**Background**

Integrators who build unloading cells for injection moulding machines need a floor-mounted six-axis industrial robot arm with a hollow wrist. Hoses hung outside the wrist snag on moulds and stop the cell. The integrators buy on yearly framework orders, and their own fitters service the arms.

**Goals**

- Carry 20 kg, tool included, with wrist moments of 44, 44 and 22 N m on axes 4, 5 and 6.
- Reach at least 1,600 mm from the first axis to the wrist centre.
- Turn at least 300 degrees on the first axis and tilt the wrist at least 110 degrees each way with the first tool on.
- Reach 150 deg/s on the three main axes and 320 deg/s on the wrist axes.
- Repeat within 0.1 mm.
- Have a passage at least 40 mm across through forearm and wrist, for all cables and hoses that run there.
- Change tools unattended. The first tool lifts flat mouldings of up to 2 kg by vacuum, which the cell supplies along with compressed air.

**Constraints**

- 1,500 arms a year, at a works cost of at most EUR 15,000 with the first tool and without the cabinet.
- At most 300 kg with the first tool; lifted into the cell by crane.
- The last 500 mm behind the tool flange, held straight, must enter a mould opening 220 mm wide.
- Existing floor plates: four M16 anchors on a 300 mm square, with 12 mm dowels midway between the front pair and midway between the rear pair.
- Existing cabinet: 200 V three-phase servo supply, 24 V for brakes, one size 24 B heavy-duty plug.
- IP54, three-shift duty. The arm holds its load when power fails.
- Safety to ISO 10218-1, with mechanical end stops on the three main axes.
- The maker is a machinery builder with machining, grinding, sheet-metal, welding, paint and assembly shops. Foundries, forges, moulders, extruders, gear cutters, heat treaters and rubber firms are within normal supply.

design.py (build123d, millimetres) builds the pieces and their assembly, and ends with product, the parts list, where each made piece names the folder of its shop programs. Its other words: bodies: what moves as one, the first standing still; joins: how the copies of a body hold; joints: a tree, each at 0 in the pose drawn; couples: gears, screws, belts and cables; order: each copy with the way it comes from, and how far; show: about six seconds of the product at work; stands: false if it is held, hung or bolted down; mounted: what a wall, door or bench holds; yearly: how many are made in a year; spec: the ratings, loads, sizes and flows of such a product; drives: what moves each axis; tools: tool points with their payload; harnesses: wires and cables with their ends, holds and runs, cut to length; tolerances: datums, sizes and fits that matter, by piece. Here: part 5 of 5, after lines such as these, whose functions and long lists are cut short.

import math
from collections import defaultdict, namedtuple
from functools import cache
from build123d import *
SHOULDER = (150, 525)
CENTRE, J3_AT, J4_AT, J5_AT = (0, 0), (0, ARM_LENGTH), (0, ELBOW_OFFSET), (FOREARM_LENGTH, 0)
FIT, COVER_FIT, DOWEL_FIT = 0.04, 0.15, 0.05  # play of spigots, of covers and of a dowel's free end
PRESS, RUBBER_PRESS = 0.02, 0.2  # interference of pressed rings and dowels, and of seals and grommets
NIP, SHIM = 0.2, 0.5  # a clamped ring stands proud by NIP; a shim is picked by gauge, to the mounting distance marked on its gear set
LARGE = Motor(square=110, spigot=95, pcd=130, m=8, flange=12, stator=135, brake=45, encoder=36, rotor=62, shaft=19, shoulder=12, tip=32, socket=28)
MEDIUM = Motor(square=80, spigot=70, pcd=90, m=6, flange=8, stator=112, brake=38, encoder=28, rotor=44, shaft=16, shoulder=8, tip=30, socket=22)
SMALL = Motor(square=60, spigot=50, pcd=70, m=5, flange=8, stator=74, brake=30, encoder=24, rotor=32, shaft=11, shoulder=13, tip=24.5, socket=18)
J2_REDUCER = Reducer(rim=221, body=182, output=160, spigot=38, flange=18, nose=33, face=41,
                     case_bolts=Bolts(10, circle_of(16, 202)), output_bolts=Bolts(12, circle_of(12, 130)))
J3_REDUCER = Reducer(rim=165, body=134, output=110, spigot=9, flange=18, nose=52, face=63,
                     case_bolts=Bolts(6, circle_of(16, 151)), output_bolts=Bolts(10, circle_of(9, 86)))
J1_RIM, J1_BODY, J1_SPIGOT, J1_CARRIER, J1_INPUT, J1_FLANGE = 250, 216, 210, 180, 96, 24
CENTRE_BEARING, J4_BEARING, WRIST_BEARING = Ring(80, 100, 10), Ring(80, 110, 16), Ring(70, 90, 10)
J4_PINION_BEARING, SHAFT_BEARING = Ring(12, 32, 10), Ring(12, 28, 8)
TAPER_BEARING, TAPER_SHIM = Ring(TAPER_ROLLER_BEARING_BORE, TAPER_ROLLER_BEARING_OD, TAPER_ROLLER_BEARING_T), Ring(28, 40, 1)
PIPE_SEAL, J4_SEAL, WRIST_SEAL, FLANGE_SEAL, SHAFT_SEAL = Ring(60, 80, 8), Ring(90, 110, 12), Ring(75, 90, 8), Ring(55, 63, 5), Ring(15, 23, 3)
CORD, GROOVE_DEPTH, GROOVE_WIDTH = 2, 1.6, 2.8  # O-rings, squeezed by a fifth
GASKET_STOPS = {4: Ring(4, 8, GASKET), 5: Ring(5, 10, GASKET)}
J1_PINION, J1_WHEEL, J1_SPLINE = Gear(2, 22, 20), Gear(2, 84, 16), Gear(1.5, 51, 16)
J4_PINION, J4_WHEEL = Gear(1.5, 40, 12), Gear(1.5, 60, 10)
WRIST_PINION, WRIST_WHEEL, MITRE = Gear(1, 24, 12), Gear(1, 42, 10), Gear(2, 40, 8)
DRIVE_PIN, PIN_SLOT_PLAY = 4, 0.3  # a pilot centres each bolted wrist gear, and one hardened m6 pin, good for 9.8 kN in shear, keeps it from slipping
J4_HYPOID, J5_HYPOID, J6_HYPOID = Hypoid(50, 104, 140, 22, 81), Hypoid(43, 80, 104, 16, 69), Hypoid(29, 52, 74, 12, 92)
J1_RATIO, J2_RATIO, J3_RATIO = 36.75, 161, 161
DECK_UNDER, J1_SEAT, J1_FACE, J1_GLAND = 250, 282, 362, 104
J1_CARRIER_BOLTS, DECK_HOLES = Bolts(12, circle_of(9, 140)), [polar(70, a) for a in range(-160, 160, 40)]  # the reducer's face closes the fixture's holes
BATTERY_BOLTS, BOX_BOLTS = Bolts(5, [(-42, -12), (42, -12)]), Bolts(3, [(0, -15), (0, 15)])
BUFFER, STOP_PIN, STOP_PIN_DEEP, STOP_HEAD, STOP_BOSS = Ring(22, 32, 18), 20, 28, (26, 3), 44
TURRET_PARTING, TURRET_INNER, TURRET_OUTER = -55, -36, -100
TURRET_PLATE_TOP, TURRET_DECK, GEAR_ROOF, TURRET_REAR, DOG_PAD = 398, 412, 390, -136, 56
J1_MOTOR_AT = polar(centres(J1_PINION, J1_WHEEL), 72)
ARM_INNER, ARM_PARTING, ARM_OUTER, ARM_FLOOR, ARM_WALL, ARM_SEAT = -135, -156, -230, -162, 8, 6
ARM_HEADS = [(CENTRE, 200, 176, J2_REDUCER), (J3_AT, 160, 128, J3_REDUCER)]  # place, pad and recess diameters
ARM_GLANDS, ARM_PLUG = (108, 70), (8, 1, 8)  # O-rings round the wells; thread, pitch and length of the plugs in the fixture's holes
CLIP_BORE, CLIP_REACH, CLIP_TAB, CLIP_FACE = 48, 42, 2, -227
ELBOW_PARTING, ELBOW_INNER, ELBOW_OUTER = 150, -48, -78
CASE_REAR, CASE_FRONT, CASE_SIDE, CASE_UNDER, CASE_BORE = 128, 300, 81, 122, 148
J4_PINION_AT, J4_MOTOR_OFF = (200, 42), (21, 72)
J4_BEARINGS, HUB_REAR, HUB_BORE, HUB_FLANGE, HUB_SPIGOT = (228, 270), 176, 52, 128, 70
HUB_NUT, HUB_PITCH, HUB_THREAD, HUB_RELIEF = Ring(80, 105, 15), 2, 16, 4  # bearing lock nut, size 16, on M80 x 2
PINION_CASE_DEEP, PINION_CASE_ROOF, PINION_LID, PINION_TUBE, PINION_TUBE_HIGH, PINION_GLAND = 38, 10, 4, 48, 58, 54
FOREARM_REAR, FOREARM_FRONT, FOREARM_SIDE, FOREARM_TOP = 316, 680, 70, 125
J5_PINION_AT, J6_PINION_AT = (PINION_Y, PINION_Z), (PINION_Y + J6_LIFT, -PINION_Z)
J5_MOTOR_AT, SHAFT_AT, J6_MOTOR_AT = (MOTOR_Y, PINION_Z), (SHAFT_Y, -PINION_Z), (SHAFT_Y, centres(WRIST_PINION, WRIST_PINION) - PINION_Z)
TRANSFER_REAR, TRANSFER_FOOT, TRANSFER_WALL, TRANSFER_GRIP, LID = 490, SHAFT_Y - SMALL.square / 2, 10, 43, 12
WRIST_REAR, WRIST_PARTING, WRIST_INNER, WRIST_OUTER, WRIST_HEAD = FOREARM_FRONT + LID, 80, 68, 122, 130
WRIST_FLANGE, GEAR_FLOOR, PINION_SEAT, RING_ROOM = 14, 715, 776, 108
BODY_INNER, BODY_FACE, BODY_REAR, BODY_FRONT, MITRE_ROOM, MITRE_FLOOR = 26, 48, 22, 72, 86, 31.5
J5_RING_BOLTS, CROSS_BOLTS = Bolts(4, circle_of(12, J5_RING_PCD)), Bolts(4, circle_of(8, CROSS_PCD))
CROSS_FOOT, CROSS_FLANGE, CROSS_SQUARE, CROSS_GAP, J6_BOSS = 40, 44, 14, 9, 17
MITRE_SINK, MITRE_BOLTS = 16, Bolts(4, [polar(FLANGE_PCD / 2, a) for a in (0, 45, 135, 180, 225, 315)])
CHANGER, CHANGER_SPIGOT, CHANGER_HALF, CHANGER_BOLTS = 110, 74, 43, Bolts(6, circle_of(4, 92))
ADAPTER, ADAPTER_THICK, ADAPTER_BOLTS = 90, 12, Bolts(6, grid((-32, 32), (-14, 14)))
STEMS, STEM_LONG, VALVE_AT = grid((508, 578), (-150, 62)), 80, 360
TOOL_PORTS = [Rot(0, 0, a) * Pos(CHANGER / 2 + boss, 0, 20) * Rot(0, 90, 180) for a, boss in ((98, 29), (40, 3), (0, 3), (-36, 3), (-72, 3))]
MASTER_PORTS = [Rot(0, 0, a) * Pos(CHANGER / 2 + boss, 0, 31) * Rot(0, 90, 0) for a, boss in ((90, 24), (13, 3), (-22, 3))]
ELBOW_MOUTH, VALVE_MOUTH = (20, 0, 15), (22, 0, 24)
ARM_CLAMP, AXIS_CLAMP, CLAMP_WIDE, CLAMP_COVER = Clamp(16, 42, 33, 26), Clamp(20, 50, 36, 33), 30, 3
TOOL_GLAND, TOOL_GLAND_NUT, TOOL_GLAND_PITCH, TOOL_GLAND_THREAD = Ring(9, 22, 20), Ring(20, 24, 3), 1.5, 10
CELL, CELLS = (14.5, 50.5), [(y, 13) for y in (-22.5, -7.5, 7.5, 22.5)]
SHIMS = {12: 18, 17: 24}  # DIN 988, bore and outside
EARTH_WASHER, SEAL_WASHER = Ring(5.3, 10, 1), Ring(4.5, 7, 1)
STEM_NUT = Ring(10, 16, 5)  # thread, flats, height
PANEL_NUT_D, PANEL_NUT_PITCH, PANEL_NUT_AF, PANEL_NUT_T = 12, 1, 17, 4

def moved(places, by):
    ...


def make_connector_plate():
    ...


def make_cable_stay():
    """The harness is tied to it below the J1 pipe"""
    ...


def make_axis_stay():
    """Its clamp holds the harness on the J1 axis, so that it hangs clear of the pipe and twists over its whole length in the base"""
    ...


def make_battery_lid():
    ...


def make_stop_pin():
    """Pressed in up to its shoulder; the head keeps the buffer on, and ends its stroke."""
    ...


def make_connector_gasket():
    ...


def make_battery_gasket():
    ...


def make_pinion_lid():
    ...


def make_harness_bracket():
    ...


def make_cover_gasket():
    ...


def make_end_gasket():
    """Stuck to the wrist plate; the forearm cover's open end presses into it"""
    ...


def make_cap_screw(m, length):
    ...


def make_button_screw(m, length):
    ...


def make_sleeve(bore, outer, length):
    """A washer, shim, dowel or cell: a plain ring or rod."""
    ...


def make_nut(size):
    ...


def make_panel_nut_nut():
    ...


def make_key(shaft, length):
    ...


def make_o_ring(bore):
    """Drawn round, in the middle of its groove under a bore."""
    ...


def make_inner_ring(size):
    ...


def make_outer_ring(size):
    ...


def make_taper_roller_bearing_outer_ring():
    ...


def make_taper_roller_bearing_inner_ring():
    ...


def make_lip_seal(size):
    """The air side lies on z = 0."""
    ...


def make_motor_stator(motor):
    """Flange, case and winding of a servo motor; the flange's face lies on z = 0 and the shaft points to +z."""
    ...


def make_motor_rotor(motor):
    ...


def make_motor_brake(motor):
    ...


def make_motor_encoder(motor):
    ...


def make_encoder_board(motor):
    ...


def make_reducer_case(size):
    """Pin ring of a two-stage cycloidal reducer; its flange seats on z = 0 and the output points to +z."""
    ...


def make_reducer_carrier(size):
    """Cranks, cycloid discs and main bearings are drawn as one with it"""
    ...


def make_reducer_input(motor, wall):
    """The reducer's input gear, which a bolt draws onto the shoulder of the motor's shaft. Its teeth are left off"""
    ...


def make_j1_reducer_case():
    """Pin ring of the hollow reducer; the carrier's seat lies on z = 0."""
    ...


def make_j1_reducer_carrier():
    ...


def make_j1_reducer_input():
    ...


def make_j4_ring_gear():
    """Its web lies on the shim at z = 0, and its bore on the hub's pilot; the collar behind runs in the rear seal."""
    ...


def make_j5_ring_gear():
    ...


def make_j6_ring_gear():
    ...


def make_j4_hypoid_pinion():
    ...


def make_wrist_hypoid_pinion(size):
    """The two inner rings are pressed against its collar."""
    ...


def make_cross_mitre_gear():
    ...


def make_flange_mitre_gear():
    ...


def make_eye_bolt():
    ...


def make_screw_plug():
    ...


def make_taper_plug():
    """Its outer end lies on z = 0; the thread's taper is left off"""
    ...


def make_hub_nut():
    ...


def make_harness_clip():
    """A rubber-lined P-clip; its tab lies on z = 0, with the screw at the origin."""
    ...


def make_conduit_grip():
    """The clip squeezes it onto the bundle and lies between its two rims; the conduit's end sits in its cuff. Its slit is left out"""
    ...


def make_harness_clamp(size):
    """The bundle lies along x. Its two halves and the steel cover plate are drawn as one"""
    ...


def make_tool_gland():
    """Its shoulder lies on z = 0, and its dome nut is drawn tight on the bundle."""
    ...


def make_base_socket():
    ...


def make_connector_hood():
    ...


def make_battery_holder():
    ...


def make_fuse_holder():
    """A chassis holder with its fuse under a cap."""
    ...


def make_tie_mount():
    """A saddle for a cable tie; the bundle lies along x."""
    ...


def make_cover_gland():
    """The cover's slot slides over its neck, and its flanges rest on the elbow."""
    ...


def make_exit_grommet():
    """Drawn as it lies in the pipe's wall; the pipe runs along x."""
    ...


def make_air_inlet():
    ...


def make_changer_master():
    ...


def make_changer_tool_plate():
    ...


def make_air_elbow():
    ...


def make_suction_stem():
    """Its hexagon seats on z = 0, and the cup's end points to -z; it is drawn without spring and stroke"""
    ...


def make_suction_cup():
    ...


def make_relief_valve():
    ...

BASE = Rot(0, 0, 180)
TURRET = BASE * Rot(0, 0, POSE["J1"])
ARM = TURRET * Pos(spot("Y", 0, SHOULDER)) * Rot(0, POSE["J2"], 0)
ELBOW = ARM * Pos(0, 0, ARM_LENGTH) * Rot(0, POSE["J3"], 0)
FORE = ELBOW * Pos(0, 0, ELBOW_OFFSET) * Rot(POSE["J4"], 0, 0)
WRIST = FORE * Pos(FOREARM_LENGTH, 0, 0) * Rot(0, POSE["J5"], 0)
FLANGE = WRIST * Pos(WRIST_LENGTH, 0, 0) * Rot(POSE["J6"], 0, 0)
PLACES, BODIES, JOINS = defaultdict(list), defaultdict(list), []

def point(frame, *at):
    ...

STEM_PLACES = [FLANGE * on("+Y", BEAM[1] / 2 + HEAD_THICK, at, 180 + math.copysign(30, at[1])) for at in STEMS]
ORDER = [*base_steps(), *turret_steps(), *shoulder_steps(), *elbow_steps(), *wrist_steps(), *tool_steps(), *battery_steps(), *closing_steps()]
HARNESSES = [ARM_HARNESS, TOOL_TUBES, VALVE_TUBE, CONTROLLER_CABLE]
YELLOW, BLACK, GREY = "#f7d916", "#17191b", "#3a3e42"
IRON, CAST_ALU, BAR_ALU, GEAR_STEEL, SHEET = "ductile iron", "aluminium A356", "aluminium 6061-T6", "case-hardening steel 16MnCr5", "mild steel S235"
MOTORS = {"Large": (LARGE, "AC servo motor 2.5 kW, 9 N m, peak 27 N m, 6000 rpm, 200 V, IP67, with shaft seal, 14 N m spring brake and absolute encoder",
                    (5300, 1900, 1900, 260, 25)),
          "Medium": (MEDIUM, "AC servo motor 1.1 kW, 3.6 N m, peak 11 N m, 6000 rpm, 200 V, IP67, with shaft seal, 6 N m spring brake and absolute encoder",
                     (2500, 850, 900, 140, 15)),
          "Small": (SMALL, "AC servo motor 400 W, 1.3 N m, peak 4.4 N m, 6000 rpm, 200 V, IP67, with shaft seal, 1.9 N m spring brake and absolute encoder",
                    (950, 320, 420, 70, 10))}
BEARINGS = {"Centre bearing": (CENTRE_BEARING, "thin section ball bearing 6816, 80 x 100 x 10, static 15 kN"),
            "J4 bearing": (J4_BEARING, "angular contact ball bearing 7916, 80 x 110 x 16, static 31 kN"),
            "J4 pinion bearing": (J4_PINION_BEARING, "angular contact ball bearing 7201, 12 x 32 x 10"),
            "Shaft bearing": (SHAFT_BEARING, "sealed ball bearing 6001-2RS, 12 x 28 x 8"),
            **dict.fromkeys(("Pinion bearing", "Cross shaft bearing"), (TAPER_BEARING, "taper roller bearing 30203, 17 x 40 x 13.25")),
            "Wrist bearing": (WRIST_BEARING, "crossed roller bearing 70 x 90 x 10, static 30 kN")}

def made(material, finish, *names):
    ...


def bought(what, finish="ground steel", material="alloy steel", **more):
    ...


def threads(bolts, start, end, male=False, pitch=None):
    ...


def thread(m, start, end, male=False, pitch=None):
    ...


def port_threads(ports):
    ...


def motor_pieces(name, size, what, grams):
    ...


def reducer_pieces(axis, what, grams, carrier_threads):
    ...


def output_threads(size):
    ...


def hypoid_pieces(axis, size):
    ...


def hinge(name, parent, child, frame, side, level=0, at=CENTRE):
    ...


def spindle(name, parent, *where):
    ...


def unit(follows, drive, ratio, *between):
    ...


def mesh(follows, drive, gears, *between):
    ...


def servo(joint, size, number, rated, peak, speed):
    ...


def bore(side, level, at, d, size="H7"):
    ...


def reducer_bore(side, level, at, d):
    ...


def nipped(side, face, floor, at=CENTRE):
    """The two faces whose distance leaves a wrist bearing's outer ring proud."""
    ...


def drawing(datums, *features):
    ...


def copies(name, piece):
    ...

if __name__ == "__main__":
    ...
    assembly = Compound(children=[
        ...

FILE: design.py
        *copies("Stop pin", make_stop_pin()),  # Stop pin
        PLACES["Connector plate"][0] * make_connector_plate(),  # Connector plate-1
        PLACES["Battery lid"][0] * make_battery_lid(),  # Battery lid-1
        PLACES["Pinion lid"][0] * make_pinion_lid(),  # Pinion lid-1
        PLACES["Harness bracket"][0] * make_harness_bracket(),  # Harness bracket-1
        PLACES["Cable stay"][0] * make_cable_stay(),  # Cable stay-1
        PLACES["Axis stay"][0] * make_axis_stay(),  # Axis stay-1
        PLACES["Cover gasket"][0] * make_cover_gasket(),  # Cover gasket-1
        PLACES["End gasket"][0] * make_end_gasket(),  # End gasket-1
        PLACES["Connector gasket"][0] * make_connector_gasket(),  # Connector gasket-1
        PLACES["Battery gasket"][0] * make_battery_gasket(),  # Battery gasket-1
        *copies("Large motor stator", make_motor_stator(LARGE)),  # Large motor stator
        *copies("Large motor rotor", make_motor_rotor(LARGE)),  # Large motor rotor
        *copies("Large motor brake", make_motor_brake(LARGE)),  # Large motor brake
        *copies("Large motor encoder", make_motor_encoder(LARGE)),  # Large motor encoder
        *copies("Large motor encoder board", make_encoder_board(LARGE)),  # Large motor encoder board
        PLACES["Medium motor stator"][0] * make_motor_stator(MEDIUM),  # Medium motor stator-1
        PLACES["Medium motor rotor"][0] * make_motor_rotor(MEDIUM),  # Medium motor rotor-1
        PLACES["Medium motor brake"][0] * make_motor_brake(MEDIUM),  # Medium motor brake-1
        PLACES["Medium motor encoder"][0] * make_motor_encoder(MEDIUM),  # Medium motor encoder-1
        PLACES["Medium motor encoder board"][0] * make_encoder_board(MEDIUM),  # Medium motor encoder board-1
        *copies("Small motor stator", make_motor_stator(SMALL)),  # Small motor stator
        *copies("Small motor rotor", make_motor_rotor(SMALL)),  # Small motor rotor
        *copies("Small motor brake", make_motor_brake(SMALL)),  # Small motor brake
        *copies("Small motor encoder", make_motor_encoder(SMALL)),  # Small motor encoder
        *copies("Small motor encoder board", make_encoder_board(SMALL)),  # Small motor encoder board
        PLACES["J1 reducer case"][0] * make_j1_reducer_case(),  # J1 reducer case-1
        PLACES["J1 reducer carrier"][0] * make_j1_reducer_carrier(),  # J1 reducer carrier-1
        PLACES["J1 reducer input gear"][0] * make_j1_reducer_input(),  # J1 reducer input gear-1
        PLACES["J2 reducer case"][0] * make_reducer_case(J2_REDUCER),  # J2 reducer case-1
        PLACES["J2 reducer carrier"][0] * make_reducer_carrier(J2_REDUCER),  # J2 reducer carrier-1
        PLACES["J2 reducer input gear"][0] * make_reducer_input(LARGE, TURRET_INNER - TURRET_OUTER),  # J2 reducer input gear-1
        PLACES["J3 reducer case"][0] * make_reducer_case(J3_REDUCER),  # J3 reducer case-1
        PLACES["J3 reducer carrier"][0] * make_reducer_carrier(J3_REDUCER),  # J3 reducer carrier-1
        PLACES["J3 reducer input gear"][0] * make_reducer_input(MEDIUM, ELBOW_INNER - ELBOW_OUTER),  # J3 reducer input gear-1
        PLACES["J4 ring gear"][0] * make_j4_ring_gear(),  # J4 ring gear-1
        PLACES["J4 hypoid pinion"][0] * make_j4_hypoid_pinion(),  # J4 hypoid pinion-1
        PLACES["J5 ring gear"][0] * make_j5_ring_gear(),  # J5 ring gear-1
        PLACES["J5 hypoid pinion"][0] * make_wrist_hypoid_pinion(J5_HYPOID),  # J5 hypoid pinion-1
        PLACES["J6 ring gear"][0] * make_j6_ring_gear(),  # J6 ring gear-1
        PLACES["J6 hypoid pinion"][0] * make_wrist_hypoid_pinion(J6_HYPOID),  # J6 hypoid pinion-1
        PLACES["Cross mitre gear"][0] * make_cross_mitre_gear(),  # Cross mitre gear-1
        PLACES["Flange mitre gear"][0] * make_flange_mitre_gear(),  # Flange mitre gear-1
        *copies("Centre bearing outer ring", make_outer_ring(CENTRE_BEARING)),  # Centre bearing outer ring
        *copies("Centre bearing inner ring", make_inner_ring(CENTRE_BEARING)),  # Centre bearing inner ring
        *copies("J4 bearing outer ring", make_outer_ring(J4_BEARING)),  # J4 bearing outer ring
        *copies("J4 bearing inner ring", make_inner_ring(J4_BEARING)),  # J4 bearing inner ring
        *copies("J4 pinion bearing outer ring", make_outer_ring(J4_PINION_BEARING)),  # J4 pinion bearing outer ring
        *copies("J4 pinion bearing inner ring", make_inner_ring(J4_PINION_BEARING)),  # J4 pinion bearing inner ring
        *copies("Shaft bearing outer ring", make_outer_ring(SHAFT_BEARING)),  # Shaft bearing outer ring
        *copies("Shaft bearing inner ring", make_inner_ring(SHAFT_BEARING)),  # Shaft bearing inner ring
        *copies("Pinion bearing outer ring", make_taper_roller_bearing_outer_ring()),  # Pinion bearing outer ring
        *copies("Pinion bearing inner ring", make_taper_roller_bearing_inner_ring()),  # Pinion bearing inner ring
        *copies("Cross shaft bearing outer ring", make_taper_roller_bearing_outer_ring()),  # Cross shaft bearing outer ring
        *copies("Cross shaft bearing inner ring", make_taper_roller_bearing_inner_ring()),  # Cross shaft bearing inner ring
        *copies("Wrist bearing outer ring", make_outer_ring(WRIST_BEARING)),  # Wrist bearing outer ring
        *copies("Wrist bearing inner ring", make_inner_ring(WRIST_BEARING)),  # Wrist bearing inner ring
        PLACES["Pipe seal"][0] * make_lip_seal(PIPE_SEAL),  # Pipe seal-1
        *copies("J4 seal", make_lip_seal(J4_SEAL)),  # J4 seal
        *copies("Wrist seal", make_lip_seal(WRIST_SEAL)),  # Wrist seal
        PLACES["Flange seal"][0] * make_lip_seal(FLANGE_SEAL),  # Flange seal-1
        PLACES["Shaft seal"][0] * make_lip_seal(SHAFT_SEAL),  # Shaft seal-1
        PLACES["O-ring 60"][0] * make_o_ring(60),  # O-ring 60-1
        PLACES["O-ring 104"][0] * make_o_ring(104),  # O-ring 104-1
        PLACES["O-ring 210"][0] * make_o_ring(210),  # O-ring 210-1
        *copies("O-ring 95", make_o_ring(95)),  # O-ring 95
        PLACES["O-ring 182"][0] * make_o_ring(182),  # O-ring 182-1
        PLACES["O-ring 148"][0] * make_o_ring(148),  # O-ring 148-1
        PLACES["O-ring 54"][0] * make_o_ring(54),  # O-ring 54-1
        *copies("O-ring 50", make_o_ring(50)),  # O-ring 50
        PLACES["O-ring 134"][0] * make_o_ring(134),  # O-ring 134-1
        *copies("O-ring 70", make_o_ring(70)),  # O-ring 70
        *copies("O-ring 108", make_o_ring(108)),  # O-ring 108
        *copies("Dowel 4x12", make_sleeve(0, 4, 12)),  # Dowel 4x12
        *copies("Dowel 5x28", make_sleeve(0, 5, 28)),  # Dowel 5x28
        *copies("Drive pin 4x12", make_sleeve(0, DRIVE_PIN, 12)),  # Drive pin 4x12
        PLACES["Drive pin 4x30"][0] * make_sleeve(0, DRIVE_PIN, 30),  # Drive pin 4x30-1
        *copies("Shim 12", make_sleeve(12 + FIT, SHIMS[12], SHIM)),  # Shim 12
        *copies("Shim 17", make_sleeve(17 + FIT, SHIMS[17], SHIM)),  # Shim 17
        *copies("Pinion shim", make_sleeve(TAPER_SHIM.bore, TAPER_SHIM.outer - FIT, TAPER_SHIM.width)),  # Pinion shim
        PLACES["Hub nut"][0] * make_hub_nut(),  # Hub nut-1
        *copies("Gasket stop 4", make_sleeve(4 + 0.1, *GASKET_STOPS[4][1:])),  # Gasket stop 4
        *copies("Gasket stop 5", make_sleeve(5 + 0.1, *GASKET_STOPS[5][1:])),  # Gasket stop 5
        *copies("Sealing washer", make_sleeve(*SEAL_WASHER)),  # Sealing washer
        PLACES["Earth washer"][0] * make_sleeve(*EARTH_WASHER),  # Earth washer-1
        *copies("Inlet nut", make_panel_nut_nut()),  # Inlet nut
        *copies("Stem nut", make_nut(STEM_NUT)),  # Stem nut
        PLACES["Fuse holder"][0] * make_fuse_holder(),  # Fuse holder-1
        *copies("Key 4x10", make_key(SMALL.shaft, 10)),  # Key 4x10
        *copies("Eye bolt", make_eye_bolt()),  # Eye bolt
        *copies("Screw plug", make_screw_plug()),  # Screw plug
        *copies("Taper plug", make_taper_plug()),  # Taper plug
        *copies("Stop buffer", make_sleeve(*BUFFER)),  # Stop buffer
        *copies("Harness clip", make_harness_clip()),  # Harness clip
        *copies("Conduit grip", make_conduit_grip()),  # Conduit grip
        *copies("Harness clamp 16", make_harness_clamp(ARM_CLAMP)),  # Harness clamp 16
        PLACES["Harness clamp 20"][0] * make_harness_clamp(AXIS_CLAMP),  # Harness clamp 20-1
        PLACES["Tie mount"][0] * make_tie_mount(),  # Tie mount-1
        PLACES["Exit grommet"][0] * make_exit_grommet(),  # Exit grommet-1
        PLACES["Cover gland"][0] * make_cover_gland(),  # Cover gland-1
        PLACES["Tool gland"][0] * make_tool_gland(),  # Tool gland-1
        PLACES["Gland nut"][0] * make_nut(TOOL_GLAND_NUT),  # Gland nut-1
        PLACES["Base socket"][0] * make_base_socket(),  # Base socket-1
        PLACES["Connector hood"][0] * make_connector_hood(),  # Connector hood-1
        PLACES["Battery holder"][0] * make_battery_holder(),  # Battery holder-1
        *copies("Cell", make_sleeve(0, *CELL)),  # Cell
        *copies("Air inlet", make_air_inlet()),  # Air inlet
        PLACES["Changer master"][0] * make_changer_master(),  # Changer master-1
        PLACES["Changer tool plate"][0] * make_changer_tool_plate(),  # Changer tool plate-1
        *copies("Air elbow", make_air_elbow()),  # Air elbow
        *copies("Suction stem", make_suction_stem()),  # Suction stem
        *copies("Suction cup", make_suction_cup()),  # Suction cup
        PLACES["Relief valve"][0] * make_relief_valve(),  # Relief valve-1
        PLACES["Button screw M6x16, thread lock"][0] * make_button_screw(6, 16),  # Button screw M6x16, thread lock-1
        *copies("Cap screw M3x8, thread lock", make_cap_screw(3, 8)),  # Cap screw M3x8, thread lock
        *copies("Cap screw M3x10, nylon patch", make_cap_screw(3, 10)),  # Cap screw M3x10, nylon patch
        *copies("Cap screw M4x8, nylon patch", make_cap_screw(4, 8)),  # Cap screw M4x8, nylon patch
        *copies("Cap screw M4x10, thread lock", make_cap_screw(4, 10)),  # Cap screw M4x10, thread lock
        *copies("Cap screw M4x12, thread lock", make_cap_screw(4, 12)),  # Cap screw M4x12, thread lock
        *copies("Cap screw M4x16, thread lock", make_cap_screw(4, 16)),  # Cap screw M4x16, thread lock
        *copies("Cap screw M4x30, thread lock", make_cap_screw(4, 30)),  # Cap screw M4x30, thread lock
        PLACES["Cap screw M5x6"][0] * make_cap_screw(5, 6),  # Cap screw M5x6-1
        *copies("Cap screw M5x8, thread lock", make_cap_screw(5, 8)),  # Cap screw M5x8, thread lock
        *copies("Cap screw M5x12, thread lock", make_cap_screw(5, 12)),  # Cap screw M5x12, thread lock
        *copies("Cap screw M5x12, nylon patch", make_cap_screw(5, 12)),  # Cap screw M5x12, nylon patch
        *copies("Cap screw M5x16", make_cap_screw(5, 16)),  # Cap screw M5x16
        *copies("Cap screw M5x16, thread lock", make_cap_screw(5, 16)),  # Cap screw M5x16, thread lock
        PLACES["Cap screw M5x20, thread lock"][0] * make_cap_screw(5, 20),  # Cap screw M5x20, thread lock-1
        *copies("Cap screw M6x12, thread lock", make_cap_screw(6, 12)),  # Cap screw M6x12, thread lock
        *copies("Cap screw M6x16, thread lock", make_cap_screw(6, 16)),  # Cap screw M6x16, thread lock
        *copies("Cap screw M6x20, thread lock", make_cap_screw(6, 20)),  # Cap screw M6x20, thread lock
        *copies("Cap screw M6x25, thread lock", make_cap_screw(6, 25)),  # Cap screw M6x25, thread lock
        *copies("Cap screw M6x30, thread lock", make_cap_screw(6, 30)),  # Cap screw M6x30, thread lock
        *copies("Cap screw M6x45, thread lock", make_cap_screw(6, 45)),  # Cap screw M6x45, thread lock
        *copies("Cap screw M6x55, thread lock", make_cap_screw(6, 55)),  # Cap screw M6x55, thread lock
        *copies("Cap screw M8x16", make_cap_screw(8, 16)),  # Cap screw M8x16
        *copies("Cap screw M8x20, thread lock", make_cap_screw(8, 20)),  # Cap screw M8x20, thread lock
        *copies("Cap screw M8x25, thread lock", make_cap_screw(8, 25)),  # Cap screw M8x25, thread lock
        *copies("Cap screw M8x40, thread lock", make_cap_screw(8, 40)),  # Cap screw M8x40, thread lock
        *copies("Cap screw M10x35, thread lock", make_cap_screw(10, 35)),  # Cap screw M10x35, thread lock
        *copies("Cap screw M10x40, thread lock", make_cap_screw(10, 40)),  # Cap screw M10x40, thread lock
        *copies("Cap screw M12x30, thread lock", make_cap_screw(12, 30)),  # Cap screw M12x30, thread lock
        *copies("Cap screw M12x40, thread lock", make_cap_screw(12, 40)),  # Cap screw M12x40, thread lock
        *copies("Cap screw M12x50, thread lock", make_cap_screw(12, 50)),  # Cap screw M12x50, thread lock
    ])

MITRE_PAIR, TOOL_CHANGER = "mitre gear pair, module 2, 40 teeth, hardened and lapped", "pneumatic tool changer 110, 25 kg, cam lock, lock sensors, one vacuum passage with a five-port manifold in the tool plate"
CONNECTOR_KIT = ("heavy-duty connector kit 24 B: bulkhead housing with locking levers, hood with M40 screen gland, earthed frame with six module bays: "
                 "four for 40 contacts of 500 V 16 A, two for 50 signal contacts of 50 V 4 A")
product = {
    "name": "Six-axis industrial robot arm, 20 kg, hollow wrist",
    "yearly": 1500,
    "pieces": {
        **made("cast iron", f"{BLACK} paint", "Base"),
        **made(IRON, f"{YELLOW} paint", "Turret", "Lower arm"),
        **made(CAST_ALU, f"{YELLOW} paint", "Elbow housing", "Pinion housing", "Forearm"),
        **made("aluminium A380", f"{YELLOW} paint", "Forearm cover"),
        **made(CAST_ALU, f"{BLACK} paint", "Wrist case", "Tilting body"),
        **made("ABS", f"{YELLOW} plastic", "Turret cover", "J3 cover"),
        **made("ABS", f"{BLACK} plastic", "J4 cover"),
        **made(BAR_ALU, f"{GREY} paint", "Rear cover"),
        **made(BAR_ALU, f"{BLACK} paint", "Wrist plate", "Wrist cap", "Seal retainer"),
        **made(BAR_ALU, "aluminium", "Transfer case", "Transfer lid", "Tool frame", "Tool adapter", "Tool beam", "Head plate", "Through pipe", "Shaft guard"),
        **made(GEAR_STEEL, "ground steel", "Centre gear", "J1 pinion", "J4 motor pinion", "J4 wheel", "Wrist pinion", "Wrist wheel"),
        **made("hardened shaft steel", "ground steel", "Drive shaft"),
        **made("alloy steel 42CrMo4", "ground steel", "Cross shaft", "Tool flange"),
        **made("alloy steel 42CrMo4", "blackened steel", "J5 hub", "Stop pin"),
        **made("alloy steel 42CrMo4", f"{YELLOW} paint", "Forearm hub"),
        **made("steel C45", "ground steel", "Cable pipe"),
        **made("steel C45", "steel", "J4 pinion sleeve", "Cross shaft sleeve"),
        **made("wear steel 450 HB", "steel", "Small end plate", "Large end plate", "Bearing keeper"),
        **made("structural steel S355", "blackened steel", "J1 dog", "J2 dog", "J3 dog"),
        **made("steel DC01", "steel", "J4 ring shim", "J5 ring shim", "J5 bearing shim"),
        **made("steel C45", "nickel", "Bore liner"),
        **made(SHEET, f"{BLACK} paint", "Connector plate", "Battery lid"),
        **made(SHEET, f"{YELLOW} paint", "Pinion lid"),
        **made(SHEET, "zinc steel", "Harness bracket", "Cable stay", "Axis stay"),
        **made("foam", "black rubber", "Cover gasket", "End gasket", "Connector gasket", "Battery gasket"),
        **{piece: entry for name, kind in MOTORS.items() for piece, entry in motor_pieces(name, *kind).items()},
        **reducer_pieces("J1", "hollow two-stage cycloidal reducer 100C, 36.75:1, 980 N m, with angular contact main bearings and seal",
                         (8200, 10900, 400), threads(J1_CARRIER_BOLTS, 0, 26)),
        **reducer_pieces("J2", "two-stage cycloidal reducer 125N, 161:1, 1225 N m, with angular contact main bearings and seal",
                         (4400, 9100, 400), output_threads(J2_REDUCER)),
        **reducer_pieces("J3", "two-stage cycloidal reducer, 165 across, 161:1, 500 N m, with angular contact main bearings and seal",
                         (2600, 3700, 300), output_threads(J3_REDUCER)),
        **hypoid_pieces("J4", J4_HYPOID), **hypoid_pieces("J5", J5_HYPOID), **hypoid_pieces("J6", J6_HYPOID),
        "Cross mitre gear": bought(MITRE_PAIR, threads=threads(CROSS_BOLTS, CROSS_FOOT, CROSS_FOOT - 7)),
        "Flange mitre gear": bought(MITRE_PAIR, threads=threads(MITRE_BOLTS, BODY_FRONT - WRIST_BEARING.width, BODY_FRONT - WRIST_BEARING.width - 11)),
        **{f"{name} {ring} ring": bought(what, material="bearing steel") for name, (_, what) in BEARINGS.items() for ring in ("outer", "inner")},
        **{name: bought("rotary shaft seal {} x {} x {}, type A, nbr".format(*size), "black rubber", "rubber NBR")
           for name, size in (("Pipe seal", PIPE_SEAL), ("J4 seal", J4_SEAL), ("Wrist seal", WRIST_SEAL), ("Flange seal", FLANGE_SEAL), ("Shaft seal", SHAFT_SEAL))},
        **{name: bought(f"O-ring {int(name.split()[1]) - 2 * CORD} x {CORD}, NBR 70", "black rubber", "rubber NBR")
           for name in PLACES if name.startswith("O-ring")},
        **{name: {"bought": "ISO4762 " + name.split()[2].rstrip(","), "finish": "blackened steel"}
           for name in PLACES if name.startswith("Cap screw")},  # class 12.9
        "Button screw M6x16, thread lock": {"bought": "ISO7380 M6x16", "finish": "blackened steel"},  # class 10.9
        **{name: {"bought": "ISO2338 " + name.split()[-1]} for name in PLACES if name.startswith("Dowel")},
        **{name: bought("hardened dowel pin ISO 8734, m6, " + name.split()[-1], material="bearing steel") for name in PLACES if name.startswith("Drive pin")},
        **{f"Shim {bore}": bought(f"shim ring {bore} x {outer} x {SHIM}, steel, DIN 988", "steel", "steel") for bore, outer in SHIMS.items()},
        **{name: bought("shim ring {} x {} x {}, steel, DIN 988".format(*size), "steel", "steel")
           for name, size in (("Pinion shim", TAPER_SHIM), *((f"Gasket stop {m}", ring) for m, ring in GASKET_STOPS.items()))},
        "Hub nut": bought("bearing lock nut KMK 16, M80x2, 105 x 15, with locking insert", "steel", "steel",
                          threads=thread(HUB_NUT.bore, 0, HUB_NUT.width, pitch=HUB_PITCH)),
        "Sealing washer": bought("bonded seal M4, 4.5 x 7 x 1, steel and nitrile", "zinc steel", "steel"),
        "Earth washer": bought("serrated lock washer DIN 6798 A 5.3", "zinc steel", "steel"),
        "Inlet nut": bought("thin panel nut M12x1, hexagon 17, 4 thick, brass", "nickel", "brass",
                            threads=thread(PANEL_NUT_D, 0, PANEL_NUT_T, pitch=PANEL_NUT_PITCH)),
        "Stem nut": {"bought": "ISO4035 M10"},
        "Fuse holder": bought("chassis fuse holder 5 x 20 with cap, solder tags and 0.5 A fuse", "black plastic", "PA6", grams=4),
        "Key 4x10": bought("parallel key DIN6885 A 4 x 4 x 10", material="steel C45"),
        "Eye bolt": bought("eye bolt DIN580 M10, 230 kg, steel C15E, zinc-plated", "zinc steel",
                           "forged steel C15E", grams=93, threads=thread(10, -17, 0, male=True)),
        "Screw plug": bought("screw plug DIN908 M10x1 with captive seal", "zinc steel", "steel", threads=thread(10, 0, -8, male=True, pitch=1)),
        "Taper plug": bought("taper screw plug DIN906 M8x1, coated with sealant", "zinc steel", "steel",
                             threads=thread(ARM_PLUG[0], 0, -ARM_PLUG[2], male=True, pitch=ARM_PLUG[1])),
        "Stop buffer": bought("buffer sleeve {} x {} x {}, polyurethane 95 Shore A".format(*BUFFER), "black rubber", "polyurethane rubber", grams=9),
        "Harness clip": bought(f"P-clip {CLIP_BORE} mm, band 20 wide, rubber-lined steel, M6", "black rubber", "steel", grams=45),
        "Conduit grip": bought("split end sleeve with strain relief for corrugated conduit NW 36, grips 16 to 19 mm", "black rubber", "rubber NBR", grams=65),
        "Tie mount": bought("screw-down cable tie saddle 26 x 14, M5", "black plastic", "PA6", grams=3),
        **{f"Harness clamp {size.bore}": bought(f"block clamp DIN 3015-1 for {size.bore} mm cable, polyamide halves with steel cover plate, M6",
                                                "black plastic", "PA6", grams=grams) for size, grams in ((ARM_CLAMP, 50), (AXIS_CLAMP, 62))},
        "Cover gland": bought("split slide-in cable gland for a 14 mm slot, 6 to 9 mm bundle", "nickel", "brass", grams=20),
        "Exit grommet": bought("split cable grommet for a 25 mm hole and a 12 mm bundle", "black rubber", "rubber NBR", grams=4),
        "Tool gland": bought("strain relief cable gland M20x1.5, long thread, with a slit insert for three 4 mm tubes and a lead", "nickel", "brass", grams=30,
                             threads=thread(TOOL_GLAND_NUT.bore, 0, -TOOL_GLAND_THREAD, male=True, pitch=TOOL_GLAND_PITCH)),
        "Gland nut": bought("toothed gland lock nut M20x1.5, hexagon 24, 3 thick", "nickel", "brass",
                            threads=thread(TOOL_GLAND_NUT.bore, 0, TOOL_GLAND_NUT.width, pitch=TOOL_GLAND_PITCH)),
        "Base socket": bought(CONNECTOR_KIT, "#aab4bc paint", "aluminium", grams=330),
        "Connector hood": bought(CONNECTOR_KIT, "#aab4bc paint", "aluminium", grams=420),
        "Battery holder": bought("battery holder 4 x AA, 6 V, with leads", "black plastic", "PP", grams=30, threads=threads(BOX_BOLTS, 0, 8)),
        "Cell": bought("alkaline cell AA 1.5 V", "#c8a23c paint", "steel", grams=23),
        "Air inlet": bought("bulkhead push-in union M12x1, 4 mm tube", "nickel", "brass", threads=thread(12, 0, -20, male=True, pitch=1)),
        "Changer master": bought(TOOL_CHANGER, "#c99a3c paint", "aluminium", grams=1100, threads=port_threads(MASTER_PORTS)),
        "Changer tool plate": bought(TOOL_CHANGER, "#c99a3c paint", "aluminium", grams=780,
                                     threads=threads(ADAPTER_BOLTS, CHANGER_HALF, CHANGER_HALF - 15) + port_threads(TOOL_PORTS)),
        "Air elbow": bought("long swivel elbow fitting M6 for 4 mm tube", "white plastic", "brass", grams=9, threads=thread(6, 0, -6, male=True)),
        "Suction stem": bought("sprung suction stem M10, 80 long", "nickel", "brass", grams=40,
                               threads=thread(10, 0, -12, male=True) + thread(5, -40, -32) + thread(6, STEM_LONG / 2, STEM_LONG / 2 - 8)),
        "Suction cup": bought("vacuum suction cup 30 mm, flat, nitrile, M5 male, 24 N", "black rubber",
                              "rubber NBR", grams=6, threads=thread(5, 0, -6, male=True)),
        "Relief valve": bought("adjustable vacuum relief valve with filter, M10 stud, 4 mm tube",
                               "white plastic", "aluminium", grams=60, threads=thread(10, 0, -10, male=True)),
    },
    "bodies": dict(BODIES),
    "joins": JOINS,
    # The ranges are those of the robot with lines through its wrist. Links and tool can meet within them:
    # the controller keeps them apart, which leaves J5 122 degrees each way with this tool.
    "joints": [
        hinge("J1", "base", "turret", BASE, "Z", J1_FACE - 40),
        hinge("J2", "turret", "lower arm", ARM, "Y", TURRET_OUTER),
        hinge("J3", "lower arm", "elbow", ELBOW, "Y", ELBOW_OUTER),
        hinge("J4", "elbow", "forearm", FORE, "X", J4_BEARINGS[1]),
        hinge("J5", "forearm", "wrist", WRIST, "Y", WRIST_INNER),
        hinge("J6", "wrist", "flange", WRIST, "X", BODY_FRONT),
        spindle("centre gear", "turret", TURRET, "Z", GEAR_ROOF),
        spindle("J1 rotor", "turret", TURRET, "Z", TURRET_DECK, J1_MOTOR_AT),
        spindle("J2 rotor", "turret", ARM, "Y", TURRET_INNER),
        spindle("J3 rotor", "elbow", ELBOW, "Y", ELBOW_INNER),
        spindle("J4 pinion", "elbow", ELBOW, "Z", CASE_UNDER, J4_PINION_AT),
        spindle("J4 rotor", "elbow", ELBOW, "Z", CASE_UNDER, moved([J4_MOTOR_OFF], J4_PINION_AT)[0]),
        spindle("J5 pinion", "forearm", FORE, "X", GEAR_FLOOR, J5_PINION_AT),
        spindle("J5 rotor", "forearm", FORE, "X", FOREARM_FRONT, J5_MOTOR_AT),
        spindle("cross shaft", "wrist", WRIST, "Y", WRIST_INNER),
        spindle("J6 pinion", "forearm", FORE, "X", GEAR_FLOOR, J6_PINION_AT),
        spindle("drive shaft", "forearm", FORE, "X", FOREARM_FRONT, SHAFT_AT),
        spindle("J6 rotor", "forearm", FORE, "X", TRANSFER_REAR, J6_MOTOR_AT),
    ],
    # The hypoid sets are lapped pairs from a gear maker that run in this robot's own bearings
    "couples": [
        unit("centre gear", "J1", -J1_RATIO, "J1 reducer input gear-1", "J1 reducer carrier-1"),
        mesh("J1 rotor", "centre gear", (J1_PINION, J1_WHEEL), "J1 pinion-1", "Centre gear-1"),
        unit("J2 rotor", "J2", J2_RATIO, "J2 reducer input gear-1", "J2 reducer carrier-1"),
        unit("J3 rotor", "J3", -J3_RATIO, "J3 reducer input gear-1", "J3 reducer carrier-1"),
        unit("J4 pinion", "J4", J4_HYPOID.ratio, "J4 hypoid pinion-1", "J4 ring gear-1"),
        mesh("J4 rotor", "J4 pinion", (J4_PINION, J4_WHEEL), "J4 motor pinion-1", "J4 wheel-1"),
        unit("J5 pinion", "J5", J5_HYPOID.ratio, "J5 hypoid pinion-1", "J5 ring gear-1"),
        mesh("J5 rotor", "J5 pinion", (WRIST_PINION, WRIST_WHEEL), "Wrist pinion-3", "Wrist wheel-1"),
        mesh("cross shaft", "J6", (MITRE, MITRE), "Cross mitre gear-1", "Flange mitre gear-1"),
        unit("J6 pinion", "cross shaft", -J6_HYPOID.ratio, "J6 hypoid pinion-1", "J6 ring gear-1"),  # it also turns with J5
        mesh("drive shaft", "J6 pinion", (WRIST_PINION, WRIST_WHEEL), "Wrist pinion-1", "Wrist wheel-2"),
        mesh("J6 rotor", "drive shaft", (WRIST_PINION, WRIST_PINION), "Wrist pinion-2", "Wrist pinion-4"),
    ],
    # Rated: the lesser of the reducer's rating and motor x ratio x efficiency (cycloidal 0.85, hypoid 0.72, with the mitre pair 0.65).
    # The J1 reducer's bearing takes a moment of 2450 N m in cycles, which leaves J2 2250, and of 4900 in an emergency stop at J2's peak.
    "drives": [servo("J1", "Large", 1, 980, 2450, 195), servo("J2", "Large", 2, 1225, 3060, 175), servo("J3", "Medium", 1, 490, 1250, 180),
               servo("J4", "Small", 1, 70, 200, 360), servo("J5", "Small", 2, 70, 170, 360), {**servo("J6", "Small", 3, 40, 80, 550), "with": "J5"}],

    "tools": [{"on": "Tool flange-1", "at": point(FLANGE, 0, 0, 0), "payload_kg": 20}],  # the robot's; the four cups are for mouldings of 2 kg
    "harnesses": HARNESSES,
    "order": ORDER,
    "show": [{"move": {"J2": -16, "J3": -18, "J5": 34}, "seconds": 1},
             {"move": {"J1": 80, "J2": 30, "J3": -62, "J4": 90, "J5": 110, "J6": -135}, "seconds": 1.8},
             {"move": {"J1": 95, "J2": 48, "J3": -56, "J4": 0, "J5": 8, "J6": -90}, "seconds": 1.2},
             {"move": {"J1": 40, "J2": 10, "J3": -85, "J4": -60, "J5": 145, "J6": 140}, "seconds": 1.4},
             {"move": {"J1": 0, "J2": 0, "J3": 0, "J4": 0, "J5": 0, "J6": 0}, "seconds": 1.6}],
    "stands": False,
    "mounted": ["Base-1"],
    # Motors, plugs and gear cases keep water out, while covers and base are open and drain.
    "spec": {"grams": 255000, "volts": 200, "watts": 1000, "ip": 54,  # 250 kg of robot and 5 kg of changer and tool
             "loads": [{"joint": joint, "newton_metres": moment} for joint, moment in (("J4", 44), ("J5", 44), ("J6", 22))],
             "flows": [{"of": "air", "bar": 0.6, "in": point(STEM_PLACES[0], 0, 0, -46),
                        "out": point(STEM_PLACES[0], ELBOW_MOUTH[0] - 2, 0, STEM_LONG / 2 + ELBOW_MOUTH[2]), "bore": 2}]},
    "tolerances": {
        "Base": drawing([(160, 0, 0)], reducer_bore("+Z", J1_SEAT + 3, CENTRE, J1_CARRIER)),
        "Turret": drawing([(0, -120, J1_FACE)], reducer_bore("-Z", J1_FACE + 5, CENTRE, J1_SPIGOT),
                          bore("-Z", GEAR_ROOF + 5, CENTRE, CENTRE_BEARING.outer), bore("+Z", TURRET_DECK - 2, J1_MOTOR_AT, LARGE.spigot),
                          reducer_bore("-Y", TURRET_OUTER + 10, SHOULDER, J2_REDUCER.body), bore("+Y", TURRET_INNER - 2, SHOULDER, LARGE.spigot)),
        "Lower arm": drawing([(90, ARM_INNER, 0)], *(reducer_bore("+Y", ARM_INNER - 3, at, size.output) for at, _, _, size in ARM_HEADS)),
        "Elbow housing": drawing([(100, ELBOW_OUTER, 0)], reducer_bore("-Y", ELBOW_OUTER + 5, CENTRE, J3_REDUCER.body),
                                 bore("+Y", ELBOW_INNER - 2, CENTRE, MEDIUM.spigot),
                                 *(bore("+X", x + 8, J4_AT, J4_BEARING.outer - 2 * PRESS, "JS7") for x in J4_BEARINGS),
                                 bore("-Z", CASE_UNDER + 8, J4_PINION_AT, PINION_TUBE)),
        "Pinion housing": drawing([(0, -40, 0)], bore("+Z", 20, CENTRE, PINION_TUBE - FIT, "h8")),
        "Wrist case": drawing([(WRIST_REAR, 36, 0)], bore("-Y", WRIST_INNER + 5, J5_AT, WRIST_BEARING.outer),
                              *(bore("-X", GEAR_FLOOR + 4, at, TAPER_BEARING.outer) for at in (J5_PINION_AT, J6_PINION_AT)),
                              *nipped("Y", WRIST_INNER + NIP, WRIST_INNER + WRIST_BEARING.width, J5_AT)),
        "Tilting body": drawing([(BODY_FRONT - NIP, -50, 0)], bore("+X", BODY_FRONT - 5, CENTRE, WRIST_BEARING.outer),
                                bore("+X", MITRE_FLOOR - 3, CENTRE, FLANGE_SEAL.outer, "H8"), bore("+Y", BODY_FACE - 2, CENTRE, MITRE_ROOM),
                                nipped("X", BODY_FRONT - NIP, BODY_FRONT - WRIST_BEARING.width)[1]),
    },
}
